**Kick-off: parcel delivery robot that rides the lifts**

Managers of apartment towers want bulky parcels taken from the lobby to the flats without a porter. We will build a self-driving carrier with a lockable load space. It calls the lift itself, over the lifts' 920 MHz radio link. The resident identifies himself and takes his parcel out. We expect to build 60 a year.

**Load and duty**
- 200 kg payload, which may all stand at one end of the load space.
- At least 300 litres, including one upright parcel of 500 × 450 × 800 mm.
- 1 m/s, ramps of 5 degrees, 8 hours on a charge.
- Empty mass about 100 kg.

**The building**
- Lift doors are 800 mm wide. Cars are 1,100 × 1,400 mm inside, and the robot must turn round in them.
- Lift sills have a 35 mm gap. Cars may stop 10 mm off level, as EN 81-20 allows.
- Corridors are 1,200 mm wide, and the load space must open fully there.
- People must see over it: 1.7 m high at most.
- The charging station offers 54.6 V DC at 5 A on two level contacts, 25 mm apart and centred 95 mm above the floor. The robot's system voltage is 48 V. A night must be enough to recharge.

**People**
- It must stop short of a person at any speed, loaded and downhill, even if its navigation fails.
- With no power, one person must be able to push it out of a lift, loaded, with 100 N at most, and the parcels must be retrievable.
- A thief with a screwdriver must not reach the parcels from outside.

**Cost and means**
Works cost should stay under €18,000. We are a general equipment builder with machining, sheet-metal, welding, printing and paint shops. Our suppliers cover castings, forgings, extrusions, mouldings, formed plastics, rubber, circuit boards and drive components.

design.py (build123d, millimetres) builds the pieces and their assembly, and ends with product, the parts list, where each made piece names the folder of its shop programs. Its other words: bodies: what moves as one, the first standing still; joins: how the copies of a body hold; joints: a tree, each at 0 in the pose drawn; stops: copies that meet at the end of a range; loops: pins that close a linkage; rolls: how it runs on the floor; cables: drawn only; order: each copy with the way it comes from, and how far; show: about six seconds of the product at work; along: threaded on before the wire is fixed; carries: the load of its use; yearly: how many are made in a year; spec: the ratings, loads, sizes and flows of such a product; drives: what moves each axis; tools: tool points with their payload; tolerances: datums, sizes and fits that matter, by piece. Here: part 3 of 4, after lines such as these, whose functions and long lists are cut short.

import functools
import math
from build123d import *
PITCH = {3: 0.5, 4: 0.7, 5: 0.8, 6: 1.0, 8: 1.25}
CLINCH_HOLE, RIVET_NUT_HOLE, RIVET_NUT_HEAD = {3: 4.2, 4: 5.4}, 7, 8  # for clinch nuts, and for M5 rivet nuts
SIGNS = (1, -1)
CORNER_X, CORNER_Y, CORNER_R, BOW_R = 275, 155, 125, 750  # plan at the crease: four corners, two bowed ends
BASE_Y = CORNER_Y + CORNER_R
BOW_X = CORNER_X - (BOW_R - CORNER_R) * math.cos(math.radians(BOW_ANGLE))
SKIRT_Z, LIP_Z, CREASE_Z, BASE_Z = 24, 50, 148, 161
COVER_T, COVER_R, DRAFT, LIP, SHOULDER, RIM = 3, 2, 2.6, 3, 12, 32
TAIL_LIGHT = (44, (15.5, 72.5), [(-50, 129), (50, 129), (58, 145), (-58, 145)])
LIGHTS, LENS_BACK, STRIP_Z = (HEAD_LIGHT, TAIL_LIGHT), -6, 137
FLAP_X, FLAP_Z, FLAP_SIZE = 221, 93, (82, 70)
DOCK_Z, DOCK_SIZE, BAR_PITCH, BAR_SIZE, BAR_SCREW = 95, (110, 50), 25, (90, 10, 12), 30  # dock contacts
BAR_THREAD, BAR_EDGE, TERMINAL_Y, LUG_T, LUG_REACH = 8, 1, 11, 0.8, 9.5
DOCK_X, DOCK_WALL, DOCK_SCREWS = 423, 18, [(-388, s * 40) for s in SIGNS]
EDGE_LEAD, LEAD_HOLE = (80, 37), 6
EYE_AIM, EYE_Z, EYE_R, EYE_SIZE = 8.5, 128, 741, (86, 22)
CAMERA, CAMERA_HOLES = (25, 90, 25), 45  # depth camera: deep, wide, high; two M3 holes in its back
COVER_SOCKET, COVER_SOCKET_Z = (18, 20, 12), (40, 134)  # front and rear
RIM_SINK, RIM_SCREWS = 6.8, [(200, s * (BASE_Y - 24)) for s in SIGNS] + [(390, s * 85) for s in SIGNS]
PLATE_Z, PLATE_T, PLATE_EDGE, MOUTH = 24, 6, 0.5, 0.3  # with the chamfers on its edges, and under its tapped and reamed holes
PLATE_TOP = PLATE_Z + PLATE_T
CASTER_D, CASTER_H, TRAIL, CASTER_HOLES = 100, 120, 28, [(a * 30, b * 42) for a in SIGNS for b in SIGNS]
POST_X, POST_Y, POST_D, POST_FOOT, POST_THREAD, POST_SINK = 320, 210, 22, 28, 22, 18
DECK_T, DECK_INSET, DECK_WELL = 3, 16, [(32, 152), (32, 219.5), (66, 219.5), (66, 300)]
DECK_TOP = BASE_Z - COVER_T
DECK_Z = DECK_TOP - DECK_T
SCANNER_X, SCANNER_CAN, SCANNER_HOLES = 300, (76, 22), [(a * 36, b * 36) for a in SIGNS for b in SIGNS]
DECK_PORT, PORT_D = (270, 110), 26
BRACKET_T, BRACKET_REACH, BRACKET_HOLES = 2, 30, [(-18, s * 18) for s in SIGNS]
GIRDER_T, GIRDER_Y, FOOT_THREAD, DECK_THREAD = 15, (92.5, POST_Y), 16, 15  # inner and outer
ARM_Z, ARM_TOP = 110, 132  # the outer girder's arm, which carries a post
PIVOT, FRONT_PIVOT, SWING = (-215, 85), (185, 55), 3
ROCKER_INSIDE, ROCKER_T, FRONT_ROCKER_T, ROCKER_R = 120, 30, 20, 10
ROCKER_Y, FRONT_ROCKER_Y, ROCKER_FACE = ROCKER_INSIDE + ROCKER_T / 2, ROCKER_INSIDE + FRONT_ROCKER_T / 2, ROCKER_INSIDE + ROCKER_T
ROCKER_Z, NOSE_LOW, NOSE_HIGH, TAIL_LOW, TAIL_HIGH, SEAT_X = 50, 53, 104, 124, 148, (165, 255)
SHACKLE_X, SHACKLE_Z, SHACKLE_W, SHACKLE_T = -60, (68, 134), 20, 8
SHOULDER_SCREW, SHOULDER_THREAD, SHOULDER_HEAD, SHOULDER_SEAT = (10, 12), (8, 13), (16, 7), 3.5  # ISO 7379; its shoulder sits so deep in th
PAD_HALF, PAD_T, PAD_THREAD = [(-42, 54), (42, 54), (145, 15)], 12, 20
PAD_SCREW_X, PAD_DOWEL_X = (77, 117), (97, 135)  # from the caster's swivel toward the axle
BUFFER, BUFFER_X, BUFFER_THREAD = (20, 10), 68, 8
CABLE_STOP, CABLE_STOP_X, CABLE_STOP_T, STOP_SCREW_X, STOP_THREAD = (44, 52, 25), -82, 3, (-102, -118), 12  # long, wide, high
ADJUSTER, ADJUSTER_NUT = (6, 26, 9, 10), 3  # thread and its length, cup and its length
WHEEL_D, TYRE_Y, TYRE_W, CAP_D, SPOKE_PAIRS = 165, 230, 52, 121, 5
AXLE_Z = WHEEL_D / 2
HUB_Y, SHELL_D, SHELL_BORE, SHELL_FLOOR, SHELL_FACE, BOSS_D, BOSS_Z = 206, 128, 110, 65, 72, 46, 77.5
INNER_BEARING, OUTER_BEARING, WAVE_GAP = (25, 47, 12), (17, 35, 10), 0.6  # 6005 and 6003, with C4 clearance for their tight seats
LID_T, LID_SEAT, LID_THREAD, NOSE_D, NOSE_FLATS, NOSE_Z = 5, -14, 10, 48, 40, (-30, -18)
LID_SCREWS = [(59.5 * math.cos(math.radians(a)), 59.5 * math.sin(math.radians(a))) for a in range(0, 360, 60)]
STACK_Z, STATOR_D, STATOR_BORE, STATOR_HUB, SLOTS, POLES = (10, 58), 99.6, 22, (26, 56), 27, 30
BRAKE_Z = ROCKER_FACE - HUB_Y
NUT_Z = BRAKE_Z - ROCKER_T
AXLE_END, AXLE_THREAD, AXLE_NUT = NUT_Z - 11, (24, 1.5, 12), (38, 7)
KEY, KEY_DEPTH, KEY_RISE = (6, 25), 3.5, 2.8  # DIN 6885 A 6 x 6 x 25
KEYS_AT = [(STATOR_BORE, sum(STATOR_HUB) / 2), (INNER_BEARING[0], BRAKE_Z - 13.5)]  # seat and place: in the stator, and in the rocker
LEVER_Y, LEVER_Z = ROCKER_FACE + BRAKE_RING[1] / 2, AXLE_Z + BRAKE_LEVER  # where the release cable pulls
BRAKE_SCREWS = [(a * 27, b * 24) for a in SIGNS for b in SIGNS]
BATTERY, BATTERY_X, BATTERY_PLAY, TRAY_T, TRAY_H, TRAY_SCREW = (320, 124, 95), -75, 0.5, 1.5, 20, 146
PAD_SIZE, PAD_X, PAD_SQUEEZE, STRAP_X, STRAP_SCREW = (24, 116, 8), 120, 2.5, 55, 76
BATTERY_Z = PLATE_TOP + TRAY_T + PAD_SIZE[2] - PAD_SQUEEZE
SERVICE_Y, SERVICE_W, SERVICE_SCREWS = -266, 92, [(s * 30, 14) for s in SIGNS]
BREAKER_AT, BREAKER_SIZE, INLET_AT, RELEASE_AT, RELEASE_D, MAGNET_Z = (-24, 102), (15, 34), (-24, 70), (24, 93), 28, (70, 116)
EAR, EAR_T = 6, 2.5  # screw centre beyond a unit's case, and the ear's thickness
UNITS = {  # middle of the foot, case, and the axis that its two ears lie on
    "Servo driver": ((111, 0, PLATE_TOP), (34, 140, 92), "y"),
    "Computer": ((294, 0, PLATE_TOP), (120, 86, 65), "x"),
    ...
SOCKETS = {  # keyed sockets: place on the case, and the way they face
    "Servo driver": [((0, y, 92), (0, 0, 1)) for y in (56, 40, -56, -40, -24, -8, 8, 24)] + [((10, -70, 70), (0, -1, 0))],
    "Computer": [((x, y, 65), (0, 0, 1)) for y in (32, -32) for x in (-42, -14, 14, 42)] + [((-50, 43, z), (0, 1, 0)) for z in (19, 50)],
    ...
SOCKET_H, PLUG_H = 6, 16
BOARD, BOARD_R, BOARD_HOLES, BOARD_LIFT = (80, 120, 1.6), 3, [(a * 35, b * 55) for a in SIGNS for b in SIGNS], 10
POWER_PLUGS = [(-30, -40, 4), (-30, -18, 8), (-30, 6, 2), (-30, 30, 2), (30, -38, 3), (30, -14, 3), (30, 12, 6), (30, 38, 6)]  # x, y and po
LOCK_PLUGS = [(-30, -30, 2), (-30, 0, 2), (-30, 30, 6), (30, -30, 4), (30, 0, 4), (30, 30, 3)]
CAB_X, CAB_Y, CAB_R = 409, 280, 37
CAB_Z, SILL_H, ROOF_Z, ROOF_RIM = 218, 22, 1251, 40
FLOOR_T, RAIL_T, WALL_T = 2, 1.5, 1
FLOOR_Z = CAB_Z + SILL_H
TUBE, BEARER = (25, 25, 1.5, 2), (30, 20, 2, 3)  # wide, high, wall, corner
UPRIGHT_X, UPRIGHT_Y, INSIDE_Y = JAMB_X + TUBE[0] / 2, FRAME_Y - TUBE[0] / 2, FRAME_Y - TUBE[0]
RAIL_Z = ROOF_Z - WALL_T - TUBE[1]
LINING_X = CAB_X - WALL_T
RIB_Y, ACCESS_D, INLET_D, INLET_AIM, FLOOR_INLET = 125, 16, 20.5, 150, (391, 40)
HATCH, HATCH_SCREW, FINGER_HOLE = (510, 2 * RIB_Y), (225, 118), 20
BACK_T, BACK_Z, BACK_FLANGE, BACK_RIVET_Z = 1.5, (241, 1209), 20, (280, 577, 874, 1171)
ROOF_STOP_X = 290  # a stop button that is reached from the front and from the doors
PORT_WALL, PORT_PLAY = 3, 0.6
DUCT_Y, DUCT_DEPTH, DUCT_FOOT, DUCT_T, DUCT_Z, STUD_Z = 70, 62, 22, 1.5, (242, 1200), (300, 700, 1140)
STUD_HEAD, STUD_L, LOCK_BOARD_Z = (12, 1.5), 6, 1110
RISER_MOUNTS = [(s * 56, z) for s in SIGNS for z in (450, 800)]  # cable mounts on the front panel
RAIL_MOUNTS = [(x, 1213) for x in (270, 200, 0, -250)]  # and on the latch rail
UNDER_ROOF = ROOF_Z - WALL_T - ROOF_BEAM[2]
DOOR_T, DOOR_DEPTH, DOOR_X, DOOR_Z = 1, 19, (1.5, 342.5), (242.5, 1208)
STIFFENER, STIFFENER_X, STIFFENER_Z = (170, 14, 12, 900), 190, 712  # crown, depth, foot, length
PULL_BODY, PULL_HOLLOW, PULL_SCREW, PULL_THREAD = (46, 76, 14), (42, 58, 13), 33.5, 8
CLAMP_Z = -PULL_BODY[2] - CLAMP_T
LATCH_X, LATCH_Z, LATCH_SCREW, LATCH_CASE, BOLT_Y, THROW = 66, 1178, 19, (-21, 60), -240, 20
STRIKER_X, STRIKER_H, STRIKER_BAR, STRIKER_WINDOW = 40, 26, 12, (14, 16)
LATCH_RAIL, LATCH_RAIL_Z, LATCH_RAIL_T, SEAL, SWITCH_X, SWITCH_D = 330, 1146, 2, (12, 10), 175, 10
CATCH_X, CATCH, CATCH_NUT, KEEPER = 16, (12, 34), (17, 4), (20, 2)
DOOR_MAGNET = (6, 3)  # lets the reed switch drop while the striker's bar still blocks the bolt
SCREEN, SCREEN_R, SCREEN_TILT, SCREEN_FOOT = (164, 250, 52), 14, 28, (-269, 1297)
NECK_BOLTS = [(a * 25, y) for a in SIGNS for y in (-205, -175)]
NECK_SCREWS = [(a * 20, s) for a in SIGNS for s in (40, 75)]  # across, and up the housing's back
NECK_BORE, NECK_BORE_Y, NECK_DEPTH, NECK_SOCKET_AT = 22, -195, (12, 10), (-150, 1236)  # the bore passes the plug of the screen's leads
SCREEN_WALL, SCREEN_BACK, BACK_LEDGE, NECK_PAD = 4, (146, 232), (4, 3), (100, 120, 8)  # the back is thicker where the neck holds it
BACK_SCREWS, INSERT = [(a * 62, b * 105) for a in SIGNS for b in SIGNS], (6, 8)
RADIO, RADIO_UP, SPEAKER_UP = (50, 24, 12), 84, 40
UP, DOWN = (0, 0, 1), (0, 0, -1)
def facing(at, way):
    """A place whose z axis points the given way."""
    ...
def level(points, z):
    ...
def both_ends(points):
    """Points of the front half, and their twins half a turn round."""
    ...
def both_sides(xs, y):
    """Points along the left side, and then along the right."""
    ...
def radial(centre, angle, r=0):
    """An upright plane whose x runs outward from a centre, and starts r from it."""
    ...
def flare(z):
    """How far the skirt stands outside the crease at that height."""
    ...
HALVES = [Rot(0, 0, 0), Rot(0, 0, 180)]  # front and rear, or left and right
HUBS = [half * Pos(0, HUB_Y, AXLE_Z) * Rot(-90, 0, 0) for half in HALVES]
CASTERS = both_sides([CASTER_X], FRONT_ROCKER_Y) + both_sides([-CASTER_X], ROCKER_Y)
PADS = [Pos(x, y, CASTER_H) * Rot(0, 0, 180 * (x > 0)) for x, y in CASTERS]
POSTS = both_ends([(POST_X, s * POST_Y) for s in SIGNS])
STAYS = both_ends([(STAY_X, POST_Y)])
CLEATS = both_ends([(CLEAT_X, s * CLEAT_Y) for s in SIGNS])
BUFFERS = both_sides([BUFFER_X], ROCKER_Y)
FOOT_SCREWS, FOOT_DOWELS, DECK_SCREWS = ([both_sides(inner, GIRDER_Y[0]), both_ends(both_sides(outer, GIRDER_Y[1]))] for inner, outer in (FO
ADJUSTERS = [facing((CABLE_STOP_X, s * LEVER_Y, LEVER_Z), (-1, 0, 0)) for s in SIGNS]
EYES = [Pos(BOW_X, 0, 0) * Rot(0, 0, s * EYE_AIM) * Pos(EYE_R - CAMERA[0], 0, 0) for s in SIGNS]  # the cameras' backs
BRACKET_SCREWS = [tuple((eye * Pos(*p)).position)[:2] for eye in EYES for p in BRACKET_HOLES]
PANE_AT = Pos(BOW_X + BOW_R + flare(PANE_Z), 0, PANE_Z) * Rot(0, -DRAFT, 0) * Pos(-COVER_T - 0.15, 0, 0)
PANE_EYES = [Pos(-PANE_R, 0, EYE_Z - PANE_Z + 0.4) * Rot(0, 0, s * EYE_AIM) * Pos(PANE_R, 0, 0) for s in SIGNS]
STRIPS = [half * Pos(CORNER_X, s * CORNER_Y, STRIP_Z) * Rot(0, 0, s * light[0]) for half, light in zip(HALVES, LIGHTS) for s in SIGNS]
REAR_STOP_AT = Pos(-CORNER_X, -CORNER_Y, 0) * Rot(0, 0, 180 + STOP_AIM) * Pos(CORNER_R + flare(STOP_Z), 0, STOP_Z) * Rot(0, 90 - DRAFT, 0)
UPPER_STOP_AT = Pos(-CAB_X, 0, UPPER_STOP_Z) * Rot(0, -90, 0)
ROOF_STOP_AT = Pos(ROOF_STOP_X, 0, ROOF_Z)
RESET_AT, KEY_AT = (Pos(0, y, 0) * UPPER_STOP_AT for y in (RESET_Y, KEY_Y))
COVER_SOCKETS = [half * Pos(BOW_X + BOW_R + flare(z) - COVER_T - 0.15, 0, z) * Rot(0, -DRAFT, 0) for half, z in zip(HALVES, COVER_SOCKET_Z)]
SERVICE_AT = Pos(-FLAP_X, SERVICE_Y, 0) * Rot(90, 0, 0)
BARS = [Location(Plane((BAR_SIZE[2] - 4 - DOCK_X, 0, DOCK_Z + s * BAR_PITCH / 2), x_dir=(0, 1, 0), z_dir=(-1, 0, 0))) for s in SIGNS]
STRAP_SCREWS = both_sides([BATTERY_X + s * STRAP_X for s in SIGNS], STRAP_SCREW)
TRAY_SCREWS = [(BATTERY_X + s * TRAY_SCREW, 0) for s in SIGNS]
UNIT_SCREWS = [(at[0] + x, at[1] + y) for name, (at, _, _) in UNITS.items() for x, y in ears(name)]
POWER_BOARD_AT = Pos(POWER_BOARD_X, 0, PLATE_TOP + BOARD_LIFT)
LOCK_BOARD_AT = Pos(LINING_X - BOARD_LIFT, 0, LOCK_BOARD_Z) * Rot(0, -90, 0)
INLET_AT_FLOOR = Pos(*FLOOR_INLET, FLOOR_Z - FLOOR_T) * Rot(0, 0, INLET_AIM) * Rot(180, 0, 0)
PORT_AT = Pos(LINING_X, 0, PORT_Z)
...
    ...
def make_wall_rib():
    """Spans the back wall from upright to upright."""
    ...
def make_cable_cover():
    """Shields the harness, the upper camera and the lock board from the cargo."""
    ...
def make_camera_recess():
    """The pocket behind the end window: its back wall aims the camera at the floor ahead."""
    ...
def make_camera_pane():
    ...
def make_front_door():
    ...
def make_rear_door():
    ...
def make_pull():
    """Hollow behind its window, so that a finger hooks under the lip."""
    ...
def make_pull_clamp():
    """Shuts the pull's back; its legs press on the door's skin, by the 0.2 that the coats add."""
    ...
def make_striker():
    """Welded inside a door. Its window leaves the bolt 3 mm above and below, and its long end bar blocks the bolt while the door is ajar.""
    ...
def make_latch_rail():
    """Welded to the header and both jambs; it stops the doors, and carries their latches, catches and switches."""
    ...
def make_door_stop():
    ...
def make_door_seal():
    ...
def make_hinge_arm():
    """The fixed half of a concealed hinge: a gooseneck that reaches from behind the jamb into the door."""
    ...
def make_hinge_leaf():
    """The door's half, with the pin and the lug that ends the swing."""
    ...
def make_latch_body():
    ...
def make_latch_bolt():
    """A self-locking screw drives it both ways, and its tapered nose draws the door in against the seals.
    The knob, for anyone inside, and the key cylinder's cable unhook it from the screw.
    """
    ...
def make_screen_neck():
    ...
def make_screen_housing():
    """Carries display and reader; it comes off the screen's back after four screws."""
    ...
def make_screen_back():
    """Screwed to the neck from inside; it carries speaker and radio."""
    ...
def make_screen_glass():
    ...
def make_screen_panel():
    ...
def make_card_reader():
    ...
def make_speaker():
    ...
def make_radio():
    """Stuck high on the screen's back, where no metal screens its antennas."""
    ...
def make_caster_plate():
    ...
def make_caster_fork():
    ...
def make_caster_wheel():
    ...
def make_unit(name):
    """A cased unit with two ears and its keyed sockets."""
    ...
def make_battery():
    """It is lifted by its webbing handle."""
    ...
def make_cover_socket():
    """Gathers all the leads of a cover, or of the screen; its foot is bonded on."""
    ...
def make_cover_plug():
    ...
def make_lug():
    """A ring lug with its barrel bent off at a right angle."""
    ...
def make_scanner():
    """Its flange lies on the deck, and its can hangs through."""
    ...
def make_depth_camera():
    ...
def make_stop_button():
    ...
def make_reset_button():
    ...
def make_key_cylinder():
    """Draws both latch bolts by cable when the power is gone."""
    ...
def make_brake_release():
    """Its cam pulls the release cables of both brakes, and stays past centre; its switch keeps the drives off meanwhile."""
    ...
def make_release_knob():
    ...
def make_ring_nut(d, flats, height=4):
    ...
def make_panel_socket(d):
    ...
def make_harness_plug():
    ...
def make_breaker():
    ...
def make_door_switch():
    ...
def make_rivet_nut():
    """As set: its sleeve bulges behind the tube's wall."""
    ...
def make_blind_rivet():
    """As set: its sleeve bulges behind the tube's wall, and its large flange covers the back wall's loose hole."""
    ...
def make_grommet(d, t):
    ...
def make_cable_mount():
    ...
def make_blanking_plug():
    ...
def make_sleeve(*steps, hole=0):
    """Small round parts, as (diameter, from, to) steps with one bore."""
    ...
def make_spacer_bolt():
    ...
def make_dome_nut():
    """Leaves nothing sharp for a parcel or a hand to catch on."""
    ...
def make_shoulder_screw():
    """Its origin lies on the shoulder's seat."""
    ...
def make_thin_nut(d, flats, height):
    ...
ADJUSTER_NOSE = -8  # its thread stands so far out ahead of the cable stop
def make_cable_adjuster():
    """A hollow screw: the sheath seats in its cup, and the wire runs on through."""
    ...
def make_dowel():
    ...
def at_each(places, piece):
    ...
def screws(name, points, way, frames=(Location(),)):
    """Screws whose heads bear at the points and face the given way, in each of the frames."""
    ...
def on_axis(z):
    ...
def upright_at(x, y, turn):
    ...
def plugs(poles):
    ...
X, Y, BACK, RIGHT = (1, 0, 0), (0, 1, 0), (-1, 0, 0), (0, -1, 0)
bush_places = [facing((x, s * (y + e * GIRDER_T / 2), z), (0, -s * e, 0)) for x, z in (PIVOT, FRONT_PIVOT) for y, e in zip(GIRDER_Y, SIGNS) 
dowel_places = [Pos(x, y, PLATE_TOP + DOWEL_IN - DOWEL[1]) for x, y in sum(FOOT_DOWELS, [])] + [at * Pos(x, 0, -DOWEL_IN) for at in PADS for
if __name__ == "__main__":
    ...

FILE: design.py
    shackle_places = [Pos(SHACKLE_X, s * ROCKER_INSIDE, SHACKLE_Z[0]) * Rot(0, 0, 90 - 90 * s) * Rot(90, 0, 0) for s in SIGNS]
    caster_places = [Pos(x, y, CASTER_H) for x, y in CASTERS]
    scanner_places = [half * Pos(SCANNER_X, 0, DECK_TOP) for half in HALVES]
    camera_places = [eye * Pos(0, 0, EYE_Z) for eye in EYES] + [PORT_AT * PORT_CAMERA]
    camera_holes = [(0, s * CAMERA_HOLES / 2, 0) for s in SIGNS]
    terminals = [bar * Pos(TERMINAL_Y, 0, 0) for bar in BARS]
    release = SERVICE_AT * Pos(*RELEASE_AT)
    bearer_z, rail_z = CAB_Z + BEARER[1] / 2, RAIL_Z + TUBE[1] / 2
    hinge_holes = [(s * UPRIGHT_X, -INSIDE_Y, z) for s in SIGNS for z in HINGE_HOLE_Z]
    mount_places = [Location(Plane((LINING_X, y, z), x_dir=Y, z_dir=BACK)) for y, z in RISER_MOUNTS]
    mount_places += [Location(Plane((x, LATCH_RAIL_T - INSIDE_Y, z), x_dir=UP, z_dir=Y)) for x, z in RAIL_MOUNTS]
    magnet, dowel, button_nut = make_sleeve((10, 0, 3)), make_dowel(), make_ring_nut(22, 28)
    clinch_nut = make_sleeve((CLINCH_HOLE[4], -0.9, 0), (7.9, 0, 2), hole=4)
    assembly = Compound(children=[
        Pos(0, 0, PLATE_Z) * make_bottom_plate(),  # Bottom plate-1
        *at_each([Pos(0, s * GIRDER_Y[0], 0) for s in SIGNS], make_inner_girder()),  # Inner girder
        *at_each([half * Pos(0, s * GIRDER_Y[1], 0) for half in HALVES for s in SIGNS], make_outer_girder()),  # Outer girder
        *screws("Girder screw", level(sum(FOOT_SCREWS, []), PLATE_Z), DOWN),  # Girder screw
        *at_each(dowel_places, dowel),  # Dowel
        *at_each(bush_places, make_bush()),  # Bush
        *at_each([Pos(0, s * ROCKER_Y, 0) for s in SIGNS], make_rocker()),  # Rocker
        *at_each([facing((PIVOT[0], s * ROCKER_FACE, PIVOT[1]), (0, s, 0)) for s in SIGNS], make_pivot_shaft()),  # Pivot shaft
        *at_each([Pos(0, s * FRONT_ROCKER_Y, 0) for s in SIGNS], make_front_rocker()),  # Front rocker
        *at_each([facing((FRONT_PIVOT[0], s * (ROCKER_INSIDE + FRONT_ROCKER_T), FRONT_PIVOT[1]), (0, s, 0)) for s in SIGNS], make_front_shaft()),  # Front shaft
        *at_each(shackle_places, make_shackle()),  # Shackle
        *at_each([at * Pos(*eye, -SHOULDER_SEAT) for eye in SHACKLE_EYES for at in shackle_places], make_shoulder_screw()),  # Shackle screw
        *at_each([Pos(x, y, PLATE_TOP) for x, y in BUFFERS] + [facing((BUFFER_X, s * FRONT_ROCKER_Y, TAIL_LOW), DOWN) for s in SIGNS], make_buffer()),  # Buffer
        *at_each(PADS, make_caster_pad()),  # Caster pad
        *screws("Pad screw", [(x, 0, PAD_T - 0.04) for x in PAD_SCREW_X], UP, PADS),  # Pad screw
        *at_each([Pos(CABLE_STOP_X, s * ROCKER_Y, CASTER_H) for s in SIGNS], make_cable_stop()),  # Cable stop
        *screws("Cable stop screw", level(both_sides(STOP_SCREW_X, ROCKER_Y), CASTER_H + CABLE_STOP_T), UP),  # Cable stop screw
        *at_each(ADJUSTERS, make_cable_adjuster()),  # Cable adjuster
        *at_each([at * Pos(0, 0, z) for at in ADJUSTERS for z in (CABLE_STOP_T, -ADJUSTER_NUT)], make_thin_nut(ADJUSTER[0], 10, ADJUSTER_NUT)),  # Adjuster nut
        *at_each(HUBS, make_axle()),  # Axle
        *at_each(on_axis(BRAKE_Z), make_axle_sleeve()),  # Axle sleeve
        *at_each(on_axis(NUT_Z - AXLE_NUT[1]), make_ring_nut(AXLE_THREAD[0], *AXLE_NUT)),  # Axle nut
        *at_each([hub * Pos(0, KEY_DEPTH - seat / 2, z) for hub in HUBS for seat, z in KEYS_AT], make_key()),  # Key
        *at_each(HUBS, make_stator_core()),  # Stator core
        *at_each(HUBS, make_stator_winding()),  # Stator winding
        *at_each(HUBS, make_magnet_ring()),  # Magnet ring
        *at_each(HUBS, make_encoder_head()),  # Encoder head
        *at_each(HUBS, make_encoder_ring()),  # Encoder ring
        *at_each(on_axis(LID_SEAT), make_bearing_ring(INNER_BEARING, False)),  # Lid bearing inner ring
        *at_each(on_axis(LID_SEAT), make_bearing_ring(INNER_BEARING, True)),  # Lid bearing outer ring
        *at_each(on_axis(SHELL_FLOOR), make_bearing_ring(OUTER_BEARING, False)),  # Shell bearing inner ring
        *at_each(on_axis(SHELL_FLOOR), make_bearing_ring(OUTER_BEARING, True)),  # Shell bearing outer ring
        *at_each(on_axis(SHELL_FLOOR - WAVE_GAP), make_sleeve((STATOR_BORE, 0, WAVE_GAP + 0.2), hole=OUTER_BEARING[0] + 0.2)),  # Bearing wave washer
        *at_each(HUBS, make_wheel_shell()),  # Wheel shell
        *at_each(HUBS, make_wheel_lid()),  # Wheel lid
        *screws("Lid screw", level(LID_SCREWS, -LID_T), DOWN, HUBS),  # Lid screw
        *at_each(on_axis(TYRE_Y - HUB_Y), make_tyre()),  # Tyre
        *at_each(on_axis(SHELL_FACE), make_hub_cap()),  # Hub cap
        *at_each(HUBS, make_brake_body()),  # Brake body
        *at_each(HUBS, make_brake_disc()),  # Brake disc
        *screws("Brake screw", level(BRAKE_SCREWS, NUT_Z), DOWN, HUBS),  # Brake screw
        *at_each(caster_places, make_caster_plate()),  # Caster plate
        *at_each(caster_places, make_caster_fork()),  # Caster fork
        *at_each([facing((x - TRAIL, y, CASTER_D / 2), Y) for x, y in CASTERS], make_caster_wheel()),  # Caster wheel
        *screws("Caster screw", level(CASTER_HOLES, -4), DOWN, caster_places),  # Caster screw
        *at_each([Pos(x, y, ARM_TOP) for x, y in POSTS], make_post()),  # Post
        *screws("Post screw", level(POSTS, ARM_Z), DOWN),  # Post screw
        Pos(BATTERY_X, 0, PLATE_TOP) * make_battery_tray(),  # Battery tray-1
        *screws("Tray screw", level(TRAY_SCREWS, PLATE_TOP + TRAY_T), UP),  # Tray screw
        *at_each([Pos(BATTERY_X + s * PAD_X, 0, PLATE_TOP + TRAY_T) for s in SIGNS], make_battery_pad()),  # Battery pad
        Pos(BATTERY_X, 0, BATTERY_Z) * make_battery(),  # Battery-1
        *at_each([Pos(BATTERY_X + s * STRAP_X, 0, PLATE_TOP) for s in SIGNS], make_battery_strap()),  # Battery strap
        *screws("Strap screw", level(STRAP_SCREWS, PLATE_TOP + TRAY_T), UP),  # Strap screw
        Pos(*UNITS["Servo driver"][0]) * make_unit("Servo driver"),  # Servo driver-1
        Pos(*UNITS["Computer"][0]) * make_unit("Computer"),  # Computer-1
        Pos(*UNITS["Contactor"][0]) * make_unit("Contactor"),  # Contactor-1
        Pos(*UNITS["Precharge resistor"][0]) * make_unit("Precharge resistor"),  # Precharge resistor-1
        Pos(*UNITS["Converter"][0]) * make_unit("Converter"),  # Converter-1
        Pos(*UNITS["Safety relay"][0]) * make_unit("Safety relay"),  # Safety relay-1
        Pos(*UNITS["Inertial unit"][0]) * make_unit("Inertial unit"),  # Inertial unit-1
        *screws("Unit screw", level(UNIT_SCREWS, PLATE_TOP + EAR_T), UP),  # Unit screw
        *at_each([POWER_BOARD_AT * Pos(x, y, -BOARD_LIFT) for x, y in BOARD_HOLES], make_spacer_bolt()),  # Spacer bolt
        POWER_BOARD_AT * make_power_board(),  # Power board-1
        LOCK_BOARD_AT * make_lock_board(),  # Lock board-1
        *plugs(2),  # Two-pole plug
        *plugs(3),  # Three-pole plug
        *plugs(4),  # Board plug
        *plugs(6),  # Six-pole plug
        *plugs(8),  # Eight-pole plug
        *screws("Board screw", level(BOARD_HOLES, BOARD[2]), UP, [POWER_BOARD_AT, LOCK_BOARD_AT]),  # Board screw
        Pos(-FLAP_X, SERVICE_Y, PLATE_TOP) * make_service_bracket(),  # Service bracket-1
        *screws("Service screw", [(x - FLAP_X, SERVICE_Y + y, PLATE_TOP + BRACKET_T) for x, y in SERVICE_SCREWS], UP),  # Service screw
        SERVICE_AT * Pos(*BREAKER_AT) * make_breaker(),  # Main breaker-1
        SERVICE_AT * Pos(*INLET_AT) * make_panel_socket(16),  # Charging socket-1
        SERVICE_AT * Pos(*INLET_AT, -BRACKET_T - 4) * make_ring_nut(16, 21),  # Charging socket nut-1
        release * make_brake_release(),  # Brake release-1
        release * make_release_knob(),  # Release knob-1
        release * Pos(0, 0, -BRACKET_T - 4) * make_ring_nut(RELEASE_D, RELEASE_D + 6),  # Brake release nut-1
        Pos(-DOCK_X, 0, PLATE_TOP) * make_contact_block(),  # Contact block-1
        *at_each(BARS, make_contact_bar()),  # Contact bar

        *screws("Bar screw", [(s * BAR_SCREW, 0, BAR_SIZE[2] - 4 - DOCK_WALL) for s in SIGNS], DOWN, BARS),  # Bar screw
        *at_each(terminals, make_lug()),  # Dock lug
        *at_each([at * Pos(0, 0, -LUG_T - 0.5) for at in terminals], make_sleeve((9, 0, 0.5), hole=4.3)),  # Terminal washer
        *screws("Terminal screw", [(0, 0, -LUG_T - 0.5)], DOWN, terminals),  # Terminal screw
        *screws("Block screw", level(DOCK_SCREWS, PLATE_TOP + 8), UP),  # Block screw
        *at_each([eye * Pos(0, 0, DECK_Z) for eye in EYES], make_camera_bracket()),  # Camera bracket
        *at_each([facing((x, y, DECK_Z - BRACKET_T), DOWN) for x, y in BRACKET_SCREWS], clinch_nut),  # Bracket nut
        *screws("Sensor screw", level(BRACKET_SCREWS, DECK_TOP), UP),  # Sensor screw
        *at_each(camera_places, make_depth_camera()),  # Depth camera
        *screws("Camera screw", camera_holes, BACK, [p * Pos(-BRACKET_T, 0, 0) for p in camera_places[:2]]),  # Camera screw
        *screws("Recess screw", camera_holes, BACK, [camera_places[2] * Pos(-PORT_WALL, 0, 0)]),  # Recess screw
        Pos(0, 0, DECK_Z) * make_deck(),  # Deck-1
        Pos(0, 0, DECK_TOP) * make_deck_lid(),  # Deck lid-1
        *screws("Deck screw", level(DECK_SCREWS[0], DECK_TOP + DECK_T) + level(DECK_SCREWS[1], DECK_TOP), UP),  # Deck screw
        *at_each([facing((x, y, DECK_Z), DOWN) for x, y in both_ends(RIM_SCREWS)], make_sleeve((CLINCH_HOLE[3], -0.9, 0), (6.3, 0, 1.5), hole=3)),  # Deck nut
        facing((*DECK_PORT, DECK_TOP), DOWN) * make_grommet(PORT_D, DECK_T),  # Deck grommet-1
        *at_each([Pos(x, y, DECK_TOP) for x, y in STAYS], make_stay()),  # Stay
        *screws("Stay screw", level(STAYS, DECK_Z), DOWN),  # Stay screw
        *at_each(scanner_places, make_scanner()),  # Laser scanner
        *screws("Scanner screw", level(SCANNER_HOLES, -DECK_T), DOWN, scanner_places),  # Scanner screw
        make_front_cover(),  # Front cover-1
        HALVES[1] * make_rear_cover(),  # Rear cover-1
        *screws("Rim screw", level(both_ends(RIM_SCREWS), BASE_Z - 0.04), UP),  # Rim screw
        *at_each([Pos(x, y, PLATE_TOP) * Rot(0, 0, 180 * (y < 0)) for x, y in CLEATS], make_cleat()),  # Cleat
        *at_each([Pos(x, y, PLATE_Z) for x, y in CLEATS], dowel),  # Cleat pin
        *at_each(COVER_SOCKETS, make_cover_socket()),  # Cover socket
        *at_each(COVER_SOCKETS, make_cover_plug()),  # Cover plug
        Pos(CORNER_X, CORNER_Y, 0) * make_left_lens(),  # Left lens-1
        Pos(CORNER_X, -CORNER_Y, 0) * make_right_lens(),  # Right lens-1
        *at_each([strip * Rot(0, 0, -TAIL_LIGHT[0]) * Pos(0, 0, -STRIP_Z) for strip in STRIPS[2:]], make_tail_lens()),  # Tail lens
        *at_each(STRIPS, make_light_strip()),  # Light strip
        *at_each(HALVES, make_safety_edge()),  # Safety edge
        PANE_AT * make_front_window(),  # Front window-1
        *at_each([PANE_AT * eye * Pos(0.6, 0, 0) for eye in PANE_EYES], make_camera_bezel()),  # Camera bezel
        HALVES[1] * Pos(FLAP_X, BASE_Y, FLAP_Z) * make_service_flap(),  # Service flap-1
        *at_each([facing((-FLAP_X, SERVICE_Y, z), RIGHT) for z in MAGNET_Z], magnet),  # Flap magnet
        *at_each([REAR_STOP_AT, UPPER_STOP_AT, ROOF_STOP_AT], make_stop_button()),  # Stop button
        *at_each([REAR_STOP_AT * Pos(0, 0, -COVER_T - 4.8)] + [at * Pos(0, 0, -WALL_T - 4) for at in (UPPER_STOP_AT, ROOF_STOP_AT)], button_nut),  # Stop button nut
        RESET_AT * make_reset_button(),  # Reset button-1
        KEY_AT * make_key_cylinder(),  # Key cylinder-1
        *at_each([at * Pos(0, 0, -WALL_T - 4) for at in (RESET_AT, KEY_AT)], button_nut),  # Panel nut
        *at_each([Pos(s * UPRIGHT_X, 0, bearer_z) * Rot(0, 0, 90) for s in SIGNS], make_floor_rail()),  # Floor rail
        *at_each([half * Pos(0, POST_Y, bearer_z) for half in HALVES], make_bearer()),  # Bearer
        *at_each([half * Pos(0, RIB_Y, bearer_z) for half in HALVES], make_floor_rib()),  # Floor rib
        *at_each([Pos(s * HATCH[0] / 2, 0, bearer_z) * Rot(0, 0, 90) for s in SIGNS], make_hatch_rib()),  # Hatch rib
        Pos(0, 0, FLOOR_Z) * make_cargo_floor(),  # Cargo floor-1
        Pos(0, 0, FLOOR_Z - FLOOR_T) * make_floor_hatch(),  # Floor hatch-1
        *screws("Hatch screw", level(HATCH_SCREWS, FLOOR_Z), UP),  # Hatch screw
        *at_each([half * Pos(0, 0, CAB_Z) for half in HALVES], make_sill_end()),  # Sill end
        *screws("Cabinet screw", level(POSTS, CAB_Z + BEARER[2]), UP),  # Cabinet screw
        *at_each([Pos(x, y, FLOOR_Z) for x, y in POSTS], make_blanking_plug()),  # Blanking plug
        INLET_AT_FLOOR * make_panel_socket(20),  # Cabinet socket-1
        INLET_AT_FLOOR * Pos(0, 0, -FLOOR_T - 4) * make_ring_nut(20, 26),  # Cabinet socket nut-1
        INLET_AT_FLOOR * make_harness_plug(),  # Harness plug-1
        *at_each([upright_at(s * UPRIGHT_X, -UPRIGHT_Y, 0) for s in SIGNS], make_door_jamb()),  # Door jamb
        *at_each([upright_at(s * UPRIGHT_X, UPRIGHT_Y, 0) for s in SIGNS], make_back_upright()),  # Back upright
        *at_each([facing(p, Y) for p in hinge_holes], make_rivet_nut()),  # Rivet nut
        *at_each([Pos(0, -s * UPRIGHT_Y, rail_z) for s in SIGNS], make_roof_rail()),  # Roof rail
        *at_each([Pos(s * UPRIGHT_X, 0, rail_z) * Rot(0, 0, 90) for s in SIGNS], make_cross_rail()),  # Cross rail
        Pos(0, 0, ROOF_Z - WALL_T) * make_roof_beam(),  # Roof beam-1
        Pos(0, 0, CAB_Z) * make_front_panel(),  # Front panel-1
        HALVES[1] * Pos(0, 0, CAB_Z) * make_rear_panel(),  # Rear panel-1
        Pos(0, 0, ROOF_Z) * make_roof(),  # Roof-1
        *at_each([half * Pos(0, 0, ROOF_Z - ROOF_RIM) for half in HALVES], make_roof_end()),  # Roof end
        Pos(0, CAB_Y, 0) * make_back_wall(),  # Back wall-1
        *at_each([Pos(0, CAB_Y, z) * Rot(0, 90, 180) for z in BACK_RIVET_Z[1:3]], make_wall_rib()),  # Wall rib
        *at_each([facing((x, CAB_Y + BACK_T, z), Y) for x, z in BACK_RIVETS], make_blind_rivet()),  # Wall rivet
        *at_each([Pos(s * STIFFENER_X, DOOR_T - CAB_Y, STIFFENER_Z) * Rot(0, 90 - 90 * s, 0) for s in SIGNS], make_stiffener()),  # Stiffener
        Pos(LINING_X - STUD_HEAD[1], 0, 0) * make_cable_cover(),  # Cable cover-1
        *at_each([facing((LINING_X, y, z), BACK) for y, z in STUDS], make_sleeve((STUD_HEAD[0], 0, STUD_HEAD[1]), (5, 0, STUD_HEAD[1] + STUD_L))),  # Weld stud
        *at_each([facing((LINING_X - STUD_HEAD[1] - DUCT_T, y, z), BACK) for y, z in STUDS], make_dome_nut()),  # Cover nut
        *at_each([LOCK_BOARD_AT * Pos(x, y, 0) for x, y in BOARD_HOLES], make_sleeve((14, -BOARD_LIFT, 1.5 - BOARD_LIFT), (6, -BOARD_LIFT, 0), hole=3)),  # Weld boss
        *at_each(mount_places, make_cable_mount()),  # Cable mount
        PORT_AT * make_camera_recess(),  # Camera recess-1
        PORT_AT * PORT_FACE * make_camera_pane(),  # Camera pane-1
        Pos(0, -INSIDE_Y, 0) * make_latch_rail(),  # Latch rail-1
        Pos(0, -INSIDE_Y, FLOOR_Z) * make_door_stop(),  # Door stop-1
        *at_each([Pos(0, -INSIDE_Y, z) for z in (DOOR_Z[0] + 4.5, DOOR_Z[1])], make_door_seal()),  # Door seal
        *at_each([facing((x, -INSIDE_Y, z), RIGHT) for x, z in LATCH_HOLES], clinch_nut),  # Latch nut
        *at_each(LATCHES, make_latch_body()),  # Latch body
        *at_each(LATCHES, make_latch_bolt()),  # Latch bolt
        *screws("Latch screw", [(x, LATCH_RAIL_T + 2 - INSIDE_Y, z) for x, z in LATCH_HOLES], Y),  # Latch screw
        *at_each([facing((s * SWITCH_X, LATCH_RAIL_T - INSIDE_Y, LATCH_Z), Y) for s in SIGNS], make_door_switch()),  # Door switch
        *at_each([facing((s * SWITCH_X, -INSIDE_Y, LATCH_Z), RIGHT) for s in SIGNS], make_ring_nut(SWITCH_D, 16)),  # Door switch nut
        *at_each([facing((s * SWITCH_X, DOOR_T - CAB_Y, LATCH_Z), Y) for s in SIGNS], make_sleeve((DOOR_MAGNET[0], 0, DOOR_MAGNET[1]))),  # Door magnet
        *at_each([facing((s * CATCH_X, DOOR_T + KEEPER[1] - CAB_Y, LATCH_Z), Y) for s in SIGNS], make_sleeve((CATCH[0], 0, CATCH[1]))),  # Door catch
        *at_each([facing((s * CATCH_X, y - INSIDE_Y, LATCH_Z), Y) for y in (LATCH_RAIL_T, -CATCH_NUT[1]) for s in SIGNS], make_thin_nut(CATCH[0], *CATCH_NUT)),  # Catch nut
        *at_each([facing((s * CATCH_X, DOOR_T - CAB_Y, LATCH_Z), Y) for s in SIGNS], make_sleeve((KEEPER[0], 0, KEEPER[1]))),  # Keeper
        Pos(0, -CAB_Y, 0) * make_front_door(),  # Front door-1
        Pos(0, -CAB_Y, 0) * make_rear_door(),  # Rear door-1
        *at_each([Pos(s * STRIKER_X, DOOR_T - CAB_Y, LATCH_Z) * Rot(0, 90 - 90 * s, 0) for s in SIGNS], make_striker()),  # Striker
        *at_each(PULLS, make_pull()),  # Pull
        *at_each(PULLS, make_pull_clamp()),  # Pull clamp
        *screws("Pull screw", [(0, s * PULL_SCREW, CLAMP_Z) for s in SIGNS], DOWN, PULLS),  # Pull screw
        *at_each(HINGES, make_hinge_arm()),  # Hinge arm
        *at_each(HINGES, make_hinge_leaf()),  # Hinge leaf
        *screws("Hinge screw", hinge_holes, Y, [Pos(0, 4, 0)]),  # Hinge screw
        Pos(0, 0, ROOF_Z) * make_screen_neck(),  # Screen neck-1
        Pos(0, NECK_BORE_Y, UNDER_ROOF) * make_sleeve((NECK_BORE + 8, -2, 0), (NECK_BORE + 2, 0, ROOF_Z - UNDER_ROOF), hole=NECK_BORE - 2),  # Roof grommet-1
        *screws("Neck bolt", level(NECK_BOLTS, UNDER_ROOF), DOWN),  # Neck bolt
        SCREEN_AT * make_screen_housing(),  # Screen housing-1
        *at_each([SCREEN_BACK_AT * Pos(x, y, SCREEN_WALL) for x, y in BACK_SCREWS], make_sleeve((INSERT[0], 0, INSERT[1]), hole=4)),  # Screen insert
        SCREEN_BACK_AT * make_screen_back(),  # Screen back-1
        *screws("Screen screw", level(BACK_SCREWS, 0), DOWN, [SCREEN_BACK_AT]),  # Screen screw
        *screws("Neck screw", level(NECK_SCREWS, NECK_PAD[2]), UP, [NECK_FACE_AT]),  # Neck screw
        NECK_SOCKET * make_cover_socket(),  # Neck socket-1
        NECK_SOCKET * make_cover_plug(),  # Neck plug-1
        SCREEN_AT * Pos(0, 0, -0.2) * make_screen_glass(),  # Screen glass-1
        SCREEN_AT * Pos(0, 0, -0.2) * make_screen_panel(),  # Screen panel-1
        SCREEN_AT * Pos(0, SCREEN_WALL - SCREEN[1] / 2, -SCREEN[2] / 2 - 2) * make_card_reader(),  # Card reader-1
        SCREEN_BACK_AT * Pos(0, SPEAKER_UP, SCREEN_WALL) * make_speaker(),  # Speaker-1
        SCREEN_BACK_AT * Pos(0, RADIO_UP, SCREEN_WALL) * make_radio(),  # Radio-1
    ])


# ================================================================ wiring
def cable(d, finish, *corners, first="frame", count=0, bend=0):
    """A cable through its corners, bent to three diameters or more; so many corners at its start ride on the first body."""
    points = [Vector(p) for p in corners]
    ways = [(b - a).normalized() for a, b in zip(points, points[1:])]
    bend = max(bend, 3.05 * d)
    marks = [(0, points[0], ways[0])]
    for k, (p, u, v) in enumerate(zip(points[1:], ways, ways[1:]), 1):
        marks += [(k, p - u * bend, u), (k, p + v * bend, v)]
    marks.append((len(ways), points[-1], ways[-1]))
    return {"d": d, "finish": finish, "through": [[first if k < count else "frame", list(p), list(way)] for k, p, way in marks]}


def spot(place, *at):
    return (place * Pos(*at)).position


def socket(name, k):
    at, way = SOCKETS[name][k]
    foot = UNITS[name][0] if name in UNITS else (BATTERY_X, 0, BATTERY_Z)
    return Vector(foot) + Vector(at) + Vector(way) * SOCKET_H


def over(point, z):
    return Vector(point.X, point.Y, z)


def rising(start, z, *way):
    """Up from a socket, and on at that height."""
    return [start, over(start, z), *level(way, z)]


def hop(start, z, *way, end):
    """Up from one socket, across, and down onto another."""
    return [*rising(start, z, *way), over(end, z), end]


def power_plug(k):
    return spot(POWER_BOARD_AT, *POWER_PLUGS[k][:2], BOARD[2] + PLUG_H)


def lock_plug(k):
    return spot(LOCK_BOARD_AT, *LOCK_PLUGS[k][:2], BOARD[2] + PLUG_H)


def relay(k):
    return socket("Safety relay", k)


def from_relay(k, y):
    """Up from a socket of the safety relay, and inboard over the girder's arm and the caster pad."""
    return rising(relay(k), LANE_Z, (relay(k).X, y))


def relay_to_middle(k, end):
    """Clear of the front scanner, and aft to a socket on the driver or the power board."""
    return [*from_relay(k, 2 * k - 80), (relay(k).X - 38, end.Y, LANE_Z), over(end, LANE_Z), end]


def computer(k):
    return socket("Computer", k)


def driver(k):
    return socket("Servo driver", k)


def contactor(k):
    return socket("Contactor", k)


def on_breaker(aside, up, depth):
    return spot(SERVICE_AT, BREAKER_AT[0] + aside, BREAKER_AT[1] + up * BREAKER_SIZE[1] / 2, -depth)


def on_release(aside, up):
    return spot(SERVICE_AT, RELEASE_AT[0] + aside, RELEASE_AT[1] + up, -24)


def on_scanner(s, angle, z):
    """On the side of a scanner's can."""
    return Vector(s * SCANNER_X, 0, z) + radial((0, 0), angle).x_dir * SCANNER_CAN[0] / 2


def camera_lead(k):
    return spot(EYES[k], CAMERA[0] / 2, -SIGNS[k] * CAMERA[1] / 2, EYE_Z)


def dock_lead(k):
    s, lug, end = SIGNS[k], spot(BARS[k], TERMINAL_Y + LUG_REACH, 0, -10), socket("Battery", 2) + (0, 3 * SIGNS[k], 0)
    return cable(3, (POWER, SIGNAL)[k], lug, (-300, lug.Y, lug.Z), (-248, 3 * s, lug.Z), (-248, 3 * s, end.Z), end)


def riser(ahead, aside, up):
    """Up through the deck, and under the cargo floor into the angle plug."""
    x, y, _ = spot(Pos(*DECK_PORT) * Rot(0, 0, INLET_AIM - 180), ahead, aside, 0)
    return (x, y, RISER_Z), (x, y, INLET_AT_FLOOR.position.Z - 30 + up), spot(INLET_AT_FLOOR, 20, aside * 0.6, 30 - up)


def drive_leads(k):
    """Phases and encoder leave the axle through the girder's window, and the brake's lead passes between the rockers; their bows take up the swing."""
    s, z, on = SIGNS[k], AXLE_Z, dict(first=("left", "right")[k] + " rocker")
    here = lambda *points: [(x, s * y, h) for x, y, h in points]
    phases, encoder, brake = driver(2 * k), driver(2 * k + 1), power_plug(3 - k)
    return [
        cable(6, POWER, *here((1.7, HUB_Y + 19, z + 31), (1.7, HUB_Y + 19, z), (1.7, 75, z), (72, 75, z), (72, 75, 148)), over(phases, 148), phases, count=3, **on),
        cable(3, SIGNAL, *here((-3.2, HUB_Y + 11, z + 21), (-3.2, HUB_Y + 11, z), (-3.2, 68, z), (60, 68, z), (60, 68, 140)), over(encoder, 140), encoder, count=3, **on),
        cable(4, SIGNAL, *here((54, 165, 113), (94, 165, 113), (94, 78, 113), (136, 78, 113)), (136, brake.Y + s * 22, 113), over(brake, 113), brake, count=1, **on),
    ]


def release_cable(k):
    """The bare wire from a brake's lever to its adjuster, and the sheath from there to the brake release; the left one passes behind the battery."""
    s, on = SIGNS[k], dict(first=("left", "right")[k] + " rocker")
    seat, pull = spot(ADJUSTERS[k], 0, 0, ADJUSTER_NOSE + ADJUSTER[1] + 2), on_release(-4 * s, RELEASE_D / 2 - 1)
    way = [(-256, LEVER_Y), (-256, -128), (pull.X, -182)] if s > 0 else [(pull.X, -LEVER_Y)]
    return [cable(1.5, "steel", (-5, s * LEVER_Y, LEVER_Z), seat, count=2, **on),
            cable(4, BOWDEN, seat, *level(way, 140), over(pull, 140), pull, count=1, bend=28, **on)]


def cover_leads(k):
    """A cover's lights, edge and button run inside its bow to its socket."""
    z, low = COVER_SOCKET_Z[k], min(COVER_SOCKET_Z[k] + 3, 118)
    bow = lambda y, h, r=BOW_R + (1, -9)[k]: spot(HALVES[k], BOW_X + math.sqrt(r ** 2 - y ** 2), y, h)
    side = lambda s, back, up: spot(COVER_SOCKETS[k], -back, s * COVER_SOCKET[1] / 2, up)
    ends = [spot(STRIPS[2 * k + n] * Rot(0, 0, -24 * s), CORNER_R + LENS_BACK - 2, 0, -5) for n, s in enumerate(SIGNS)]
    leads = [cable(3, SIGNAL, end, over(end, low), bow(s * 140, low), bow(s * 60, z + 3), side(s, 7, 3)) for end, s in zip(ends, SIGNS)]
    edge = [bow(*EDGE_LEAD, BOW_R + flare(EDGE_LEAD[1])), bow(*EDGE_LEAD, BOW_R - 18), *[bow(EDGE_LEAD[0], z, BOW_R - 18)] * k, side(1, 15, -3)]
    button = spot(REAR_STOP_AT, -11, 0, -22)
    return leads + [cable(3, SAFETY, *edge)] + [cable(3, SAFETY, button, over(button, 111), bow(140, 111), bow(60, z - 3), side(1, 7, -3))] * k


def service_loop(k, s):
    """From a cover's plug through slack that lets the cover come 130 off before it is unplugged: upright at the front, flat at the rear."""
    x, y, z = spot(COVER_SOCKETS[k], -COVER_SOCKET[0] - 14, 3 * s, 0)
    loop = [(14, 3, z), (14, 52, z), (14, 52, z + 30), (14, 8, z + 30), (14, 8, 108)] if k == 0 else [(18, 3, z), (18, 70, z), (40, 70, z), (40, 6, z), (40, 6, 54)]
    return [(x, y, z), *(spot(HALVES[k], abs(x) - back, s * aside, h) for back, aside, h in loop)]


def along_girder(s, z, x):
    """From the rear bay round the battery, and forward on an inner girder's inner face."""
    return [(-262, s * 48, z), (-232, s * 82, z), (x, s * 82, z)]


def from_rear_scanner(s, z, x):
    return [(16 - SCANNER_X, s * 25, DECK_TOP - SCANNER_CAN[1]), (16 - SCANNER_X, s * 25, z), *along_girder(s, z, x)]


def under_rocker(outside, x, inside, z):
    """From the service bracket along the bottom plate, under the right rocker, and into the trough beside it."""
    return level([(x, outside), (x, inside)], z)


def trough_to_relay(k, y):
    """Out of the trough, round the inner girder's end and up to the safety relay."""
    x = relay(k).X
    return [(x - 22, y, FLAT_Z), (x, -82, FLAT_Z), *from_relay(k, -82)[::-1]]


def to_latch_rail(k, d, rise_x, z, lane_x, lane_y, *end):
    """From the lock board out of the cable cover's top, and along the rails to the doors."""
    plug = lock_plug(k)
    return cable(d, SIGNAL, plug, (rise_x, plug.Y, plug.Z), (rise_x, plug.Y, z), (lane_x, plug.Y, z), (lane_x, lane_y, z), *end)


def to_switch(s, y):
    return (s * SWITCH_X, y, 1208), (s * SWITCH_X, y, LATCH_Z), (s * SWITCH_X, LATCH_RAIL_T + 2 - INSIDE_Y, LATCH_Z)


def to_latch(s, y):
    return (s * (LATCH_X + 45), y, 1217), (s * (LATCH_X + 45), y, LATCH_Z + 13)


def into_neck_socket(s):
    end = spot(NECK_SOCKET, -8, 4 * s, -COVER_SOCKET[2] / 2)
    return over(end, 1217), end


def screen_lead(finish, s):
    """From the plug under the roof up through the neck to the touch computer."""
    start = spot(NECK_SOCKET, -COVER_SOCKET[0] - 14, 3 * s, 0)
    return cable(4, finish, start, start - (16 + 3 * s, 0, 0), (-3 * s, NECK_BORE_Y, start.Z), (-3 * s, NECK_BORE_Y, SCREEN_LEAD_Z))


def key_cable(k, z):
    start, end = spot(KEY_AT, 10.5, 3 * SIGNS[k], -26), spot(LATCHES[k], 45, 26, 0)
    return cable(3, BOWDEN, *rising(start, z, (start.X, -210), (end.X, -210)), *[(end.X, -210, end.Z)] * (1 - k), end)


POWER, SIGNAL, DATA, SAFETY, BOWDEN = "#d0601c rubber", "black rubber", "#2a62b8 rubber", "#e3b512 rubber", "grey plastic"
INLET_Z, LANE_Z, RISER_Z, FLAT_Z = FLOOR_Z - FLOOR_T + 16, 145, 141, PLATE_TOP + 3
SCREEN_LEAD_Z = SCREEN_FOOT[1] + (NECK_BORE_Y - SCREEN_FOOT[0]) / math.tan(math.radians(SCREEN_TILT)) - 24 / math.sin(math.radians(SCREEN_TILT))

# 48 V, 25 A, 35 A for seconds: battery - 25 A breaker in the plus core - contactor - servo driver (2 x 4 mm2). A 100 ohm resistor across
#   the contactor keeps the driver's capacitors charged, and passes 0.5 A at most. The driver feeds each motor (3 x 1.5 mm2, 11 A rated,
#   30 A for seconds) and reads its Hall sensors and encoder. The dock bars and the charging socket reach the battery's charge ports
#   (54.6 V, 5 A), which its protection board keeps dead until a charger is on them.
# 24 V, 10 A: converter, fed ahead of the contactor - power board, fused at 8 A. Each branch has a fast fuse of its own, which the converter's
#   10 A clears at once: computer (1 A, fuse 3 A), cabinet (1.2 A, 3 A), head and tail lights (0.15 A each, 0.5 A each), safety relay (0.9 A with
#   the scanners, the contactor's coil and the driver's logic, which so stays on through a stop; 2 A) and brakes (1.25 A each, 2 A each, 4 A for both).
#   The brakes take their 24 V through the safety relay. The power board lifts them for 0.5 s at full voltage, and holds them at half of it by
#   pulses (7.5 W each); when the relay opens, they close in 0.05 s against a Zener clamp.
# Energy: 48 V x 30 Ah = 1440 Wh. Standing takes 72 W, and driving with a full load 169 W: 8.5 h without a halt, or 9.6 h at half duty with a fifth left.
# 5 V: the computer's USB feeds the three cameras and the inertial unit, the screen's USB its reader and the radio; each board has its own regulator.
# Stop chain: the safety relay, a programmable one, watches three stop buttons, both safety edges, both scanners, the switch of the brake release
#   and the charging socket's pilot contact, which a plug opens, live or not. It stops the drives twice over, by the driver's torque-off inputs
#   and by the contactor, whose mirror contact it reads back, and lets the brakes close.
#   The driver passes each wheel's encoder and Hall signals on to it. From their speed and direction it sets the scanners' fields, and it trips at any
#   speed that has none: up to 1 m/s forward, 1.5 m ahead; up to 0.3 m/s either way or turning, 0.2 m, so that robot and field take 1.06 m of a
#   1.4 m lift car; up to 0.05 m/s backward, while the computer asks to dock, the rear field is muted and the safety edge guards.
#   After a button or an edge it stays off until the reset button is pressed, and then lets the robot creep away from a pressed edge.
#   A line to the computer reports which input has tripped, and brings the request to dock.
# Cabinet: the lock board opens each latch (0.35 A), reads both bolt contacts and both door switches, and feeds the screen, a touch computer
#   with its own Ethernet lead; both of its leads end in one plug under the roof. The robot drives only when both doors are shut and both bolts are out.
CABLES = [
    *drive_leads(0), *drive_leads(1), *release_cable(0), *release_cable(1), *cover_leads(0), *cover_leads(1), dock_lead(0), dock_lead(1),
    cable(7, POWER, socket("Battery", 0), socket("Battery", 0) - (0, 24, 0), (-249, -100, 149), over(on_breaker(-4, 1, 23), 149), on_breaker(-4, 1, 23)),  # battery to breaker
    cable(7, POWER, *rising(on_breaker(4, -1, 26), contactor(0).Z), *under_rocker(-240, -99, -113.5, contactor(0).Z),
          (contactor(0).X, -113.5, contactor(0).Z), contactor(0)),  # breaker to contactor
    cable(7, POWER, *rising(contactor(1), 110), driver(8) - (0, 24, 0), driver(8)),  # contactor to driver
    cable(3, POWER, contactor(3), over(socket("Precharge resistor", 0), contactor(3).Z), socket("Precharge resistor", 0)),  # across the contactor
    cable(4, POWER, *hop(contactor(2), 119, end=socket("Converter", 0))),  # contactor's live side to converter
    cable(4, POWER, *rising(socket("Converter", 1), 119, (137, -186)), (134, -156, 94), (134, -66, 94), over(power_plug(0), 94), power_plug(0)),  # 24 V to the power board
    cable(4, POWER, socket("Battery", 1), socket("Battery", 1) - (0, 14, 0), (-262, -84, 149), (-262, -232, 149), (-262, -232, INLET_AT[1] + 2),
          spot(SERVICE_AT, INLET_AT[0], INLET_AT[1] + 2, -16)),  # charging socket
    cable(3, SAFETY, *from_relay(0, contactor(4).Y), over(contactor(4), LANE_Z), contactor(4)),  # contactor coil and mirror contact
    cable(3, SAFETY, *service_loop(1, 1), *along_girder(-1, 54, relay(1).X), *from_relay(1, -82)[::-1]),  # rear safety edge and stop button
    cable(3, SAFETY, *from_rear_scanner(-1, 49, relay(2).X), *from_relay(2, -82)[::-1]),  # rear scanner: supply, field set and outputs
    cable(3, SAFETY, spot(SERVICE_AT, INLET_AT[0] - 4, INLET_AT[1] - 4, -16), (-249, -223.5, INLET_AT[1] - 4), (-249, -223.5, FLAT_Z),
          *under_rocker(-223.5, -110.5, -103, FLAT_Z), *trough_to_relay(3, -103)),  # pilot contact of the charging socket
    cable(3, SAFETY, on_release(RELEASE_D / 2, 0), (-165, -227, RELEASE_AT[1]), (-165, -227, FLAT_Z),
          *under_rocker(-227, -107, -107, FLAT_Z), *trough_to_relay(4, -107)),  # switch of the brake release
    cable(3, SAFETY, *relay_to_middle(5, driver(4))),  # torque off, and logic supply
    cable(4, POWER, *relay_to_middle(6, power_plug(1))),  # safety relay supply and brake feed
    cable(3, SAFETY, *relay_to_middle(7, driver(5))),  # speed and direction of the right wheel
    cable(3, SAFETY, *relay_to_middle(8, driver(6))),  # and of the left
    cable(3, DATA, *from_relay(9, -54), (relay(9).X, -54, 115), over(computer(5), 115), computer(5)),  # status, and request to dock

    cable(3, SAFETY, *rising(relay(10), LANE_Z), on_scanner(1, 248.4, LANE_Z)),  # front scanner: supply, field set and outputs
    cable(3, SAFETY, *service_loop(0, -1), (358, -56, 108), (relay(11).X, -62, 108), *from_relay(11, -62)[::-1]),  # front safety edge
    cable(3, SAFETY, *from_relay(12, -50), (relay(12).X, -50, 122), (relay(12).X, 52, 122), (relay(12).X, 52, RISER_Z), *riser(7, 0, -3)),  # stop chain and reset
    cable(3, SIGNAL, *service_loop(0, 1), (236, 8, 108), over(power_plug(5), 90), power_plug(5)),  # head lights
    cable(3, SIGNAL, *service_loop(1, -1), *along_girder(1, 54, 180), (180, 82, 90), (180, -10, 90), over(power_plug(4), 90), power_plug(4)),  # tail lights
    cable(4, POWER, *hop(power_plug(6), 120, end=computer(4))),  # computer supply and bus
    cable(3, DATA, *hop(driver(7), 138, (226, 24), end=computer(0))),  # driver bus
    cable(3, DATA, *rising(computer(6), 116, (318, 10)), (318, 10, DECK_TOP - SCANNER_CAN[1])),  # front scanner's points
    cable(3, DATA, *from_rear_scanner(1, computer(8).Z, computer(8).X), computer(8)),  # rear scanner's points
    cable(3, DATA, *rising(socket("Inertial unit", 0), computer(9).Z, (136, 76), (computer(9).X, 76)), computer(9)),  # inertial unit
    cable(4, DATA, *rising(computer(3), EYE_Z, (393, 38)), camera_lead(0)),  # left camera
    cable(4, DATA, *rising(computer(7), EYE_Z, (393, -38)), camera_lead(1)),  # right camera
    cable(5, POWER, *rising(power_plug(7), 110, (232, 70)), (232, 70, RISER_Z), (236, 112, RISER_Z), *riser(-2, 0, 3)),  # to the cabinet: supply and bus
    cable(3, DATA, *rising(computer(1), 114, (280, 56)), (280, 56, RISER_Z), *riser(0, -6, -3)),  # upper camera
    cable(3, DATA, *rising(computer(2), 114, (308, 56)), (308, 56, RISER_Z), (308, 118, RISER_Z), *riser(0, 6, -3)),  # Ethernet
    cable(6, POWER, (391, 44, INLET_Z), (391, 44, 300), (394, 60, 400), (394, 60, 1005), (358, 30, 1040),
          (358, 30, lock_plug(2).Z), lock_plug(2)),  # in the cabinet: supply and bus
    cable(4, DATA, (396, 37, INLET_Z), (396, 37, 290), (394, -60, 400), (394, -60, 850), (378, -56, 900), (378, -58, spot(PORT_AT * PORT_CAMERA, 12.5, 0, 0).Z),
          spot(PORT_AT * PORT_CAMERA, 12.5, -CAMERA[1] / 2, 0)),  # upper camera
    cable(4, DATA, (390, 34, INLET_Z), (390, 34, 280), (386, -62, 400), (386, -62, 820), (386, -65, 1203), (316, -65, 1203), (316, -227, 1217),
          (62, -227, 1217), (62, NECK_SOCKET_AT[0] + 4, 1217), *into_neck_socket(1)),  # Ethernet
    cable(4, SAFETY, (385, 39, INLET_Z), (385, 39, 290), (386, 60, 400), (386, 60, 1208), (ROOF_STOP_X, 60, 1208), (ROOF_STOP_X, 0, 1208),
          spot(ROOF_STOP_AT, 0, 0, -28)),  # roof stop button
    cable(4, SAFETY, spot(ROOF_STOP_AT, 0, -11, -22), spot(ROOF_STOP_AT, 0, -60, -22), (ROOF_STOP_X, -120, 1208), (ROOF_STOP_X, -224, 1208),
          (22 - CAB_X, -224, 1208), (22 - CAB_X, 0, 1208), spot(UPPER_STOP_AT, 11, 0, -22)),  # on to the upper stop button
    cable(3, SAFETY, spot(UPPER_STOP_AT, 0, 11, -22), spot(RESET_AT, 0, -11, -22)),  # and to the reset button
    to_latch_rail(0, 3, 353, 1208, 332, -236, *to_switch(1, -236)),  # front door switch
    to_latch_rail(1, 3, 353, 1208, 326, -230, *to_switch(-1, -230)),  # rear door switch
    to_latch_rail(3, 4, 363, 1217, 335, -245, *to_latch(1, -245)),  # front latch
    to_latch_rail(4, 4, 363, 1217, 329, -239, *to_latch(-1, -239)),  # rear latch
    to_latch_rail(5, 4, 363, 1217, 322, -233, (55, -233, 1217), (55, NECK_SOCKET_AT[0] - 4, 1217), *into_neck_socket(-1)),  # screen
    screen_lead(DATA, -1), screen_lead(SIGNAL, 1),
    key_cable(0, LATCH_Z + 20), key_cable(1, LATCH_Z),
    cable(2, SIGNAL, *(spot(SCREEN_AT, *p) for p in ((25, -30, -17), (25, -65, -17), (25, -85, -28), (25, -103, -28)))),  # card reader
    cable(2, SIGNAL, *(spot(SCREEN_AT, *p) for p in ((-45, SPEAKER_UP, -17), (-60, SPEAKER_UP, -17), (-60, SPEAKER_UP, -36), (-13, SPEAKER_UP, -36)))),  # speaker
    cable(3, DATA, *(spot(SCREEN_AT, *p) for p in ((18, 50, -17), (18, RADIO_UP, -17), (18, RADIO_UP, SCREEN_WALL + RADIO[2] - SCREEN[2])))),  # radio
]

# ================================================================ product
def c(name, *numbers):
    """The copies of a piece with these numbers; the first if none is given."""
    return [f"{name}-{n}" for n in numbers or (1,)]


def run(name, count, k=0):
    """The k-th batch of so many copies."""
    return c(name, *range(k * count + 1, (k + 1) * count + 1))


def made(finish, material, *names):
    return {n: {"folder": n.lower().replace(" ", "_"), "material": material, "finish": finish} for n in names}


def bought(name, finish, grams, threads=(), **more):
    return {"bought": name, "finish": finish, "grams": grams, **({"threads": list(threads)} if threads else {}), **more}


def thread(d, start, end, male=False, pitch=None):
    return {"male": male, "d": d, "pitch": pitch or PITCH[d], "from": list(start), "to": list(end)}


def put(copies, *moves, **more):
    """A step of the order; the moves lead from the copies' place outward."""
    if len(moves) == 1:
        way = Vector(moves[0])
        return {"put": copies, "from": list(way.normalized()), "travel": way.length, **more}
    return {"put": copies, **({"path": [list(m) for m in moves]} if moves else {}), **more}


def way_of(place, length, axis=UP):
    """A move of that length along an axis of a place."""
    return tuple(((place * Pos(*axis)).position - place.position) * length)


def group(name, *steps):
    return {"group": name, "steps": list(steps)}


GREY, SILVER, BLACK, ZINC = "#8f887c paint", "#b6b8bd paint", "black paint", "zinc steel"
MOTOR = "frameless outer-rotor BLDC motor 100 x 48, 48 V 500 W, with Hall sensors"
BRAKE, RELEASE = "spring-applied brake 24 V 30 W, 24 N m, with hand release", "quarter-turn cable release, detented, with interlock switch"
CASTER, HINGE = "twin-wheel swivel caster 100 mm, polyurethane, 150 kg", "concealed hinge with weld-on leaf, 110 degrees"
LATCH = "motor deadbolt 24 V 8 W, 150 N, self-locking, with bolt contact, release knob and cable release"
CONNECTOR = "keyed latching connector pair, 12 poles, with adhesive foot"
DISPLAY = "10.1 inch 16:10 touch computer 24 V 12 W, with Ethernet, USB and amplifier"
PIECES = {
    **made("blackened steel", "steel C45", "Axle", "Pivot shaft", "Front shaft"),
    **made("blackened steel", "free-cutting steel 11SMnPb30", "Post", "Stay", "Axle sleeve"),
    **made("bronze", "phosphor bronze", "Bush", "Shackle"),
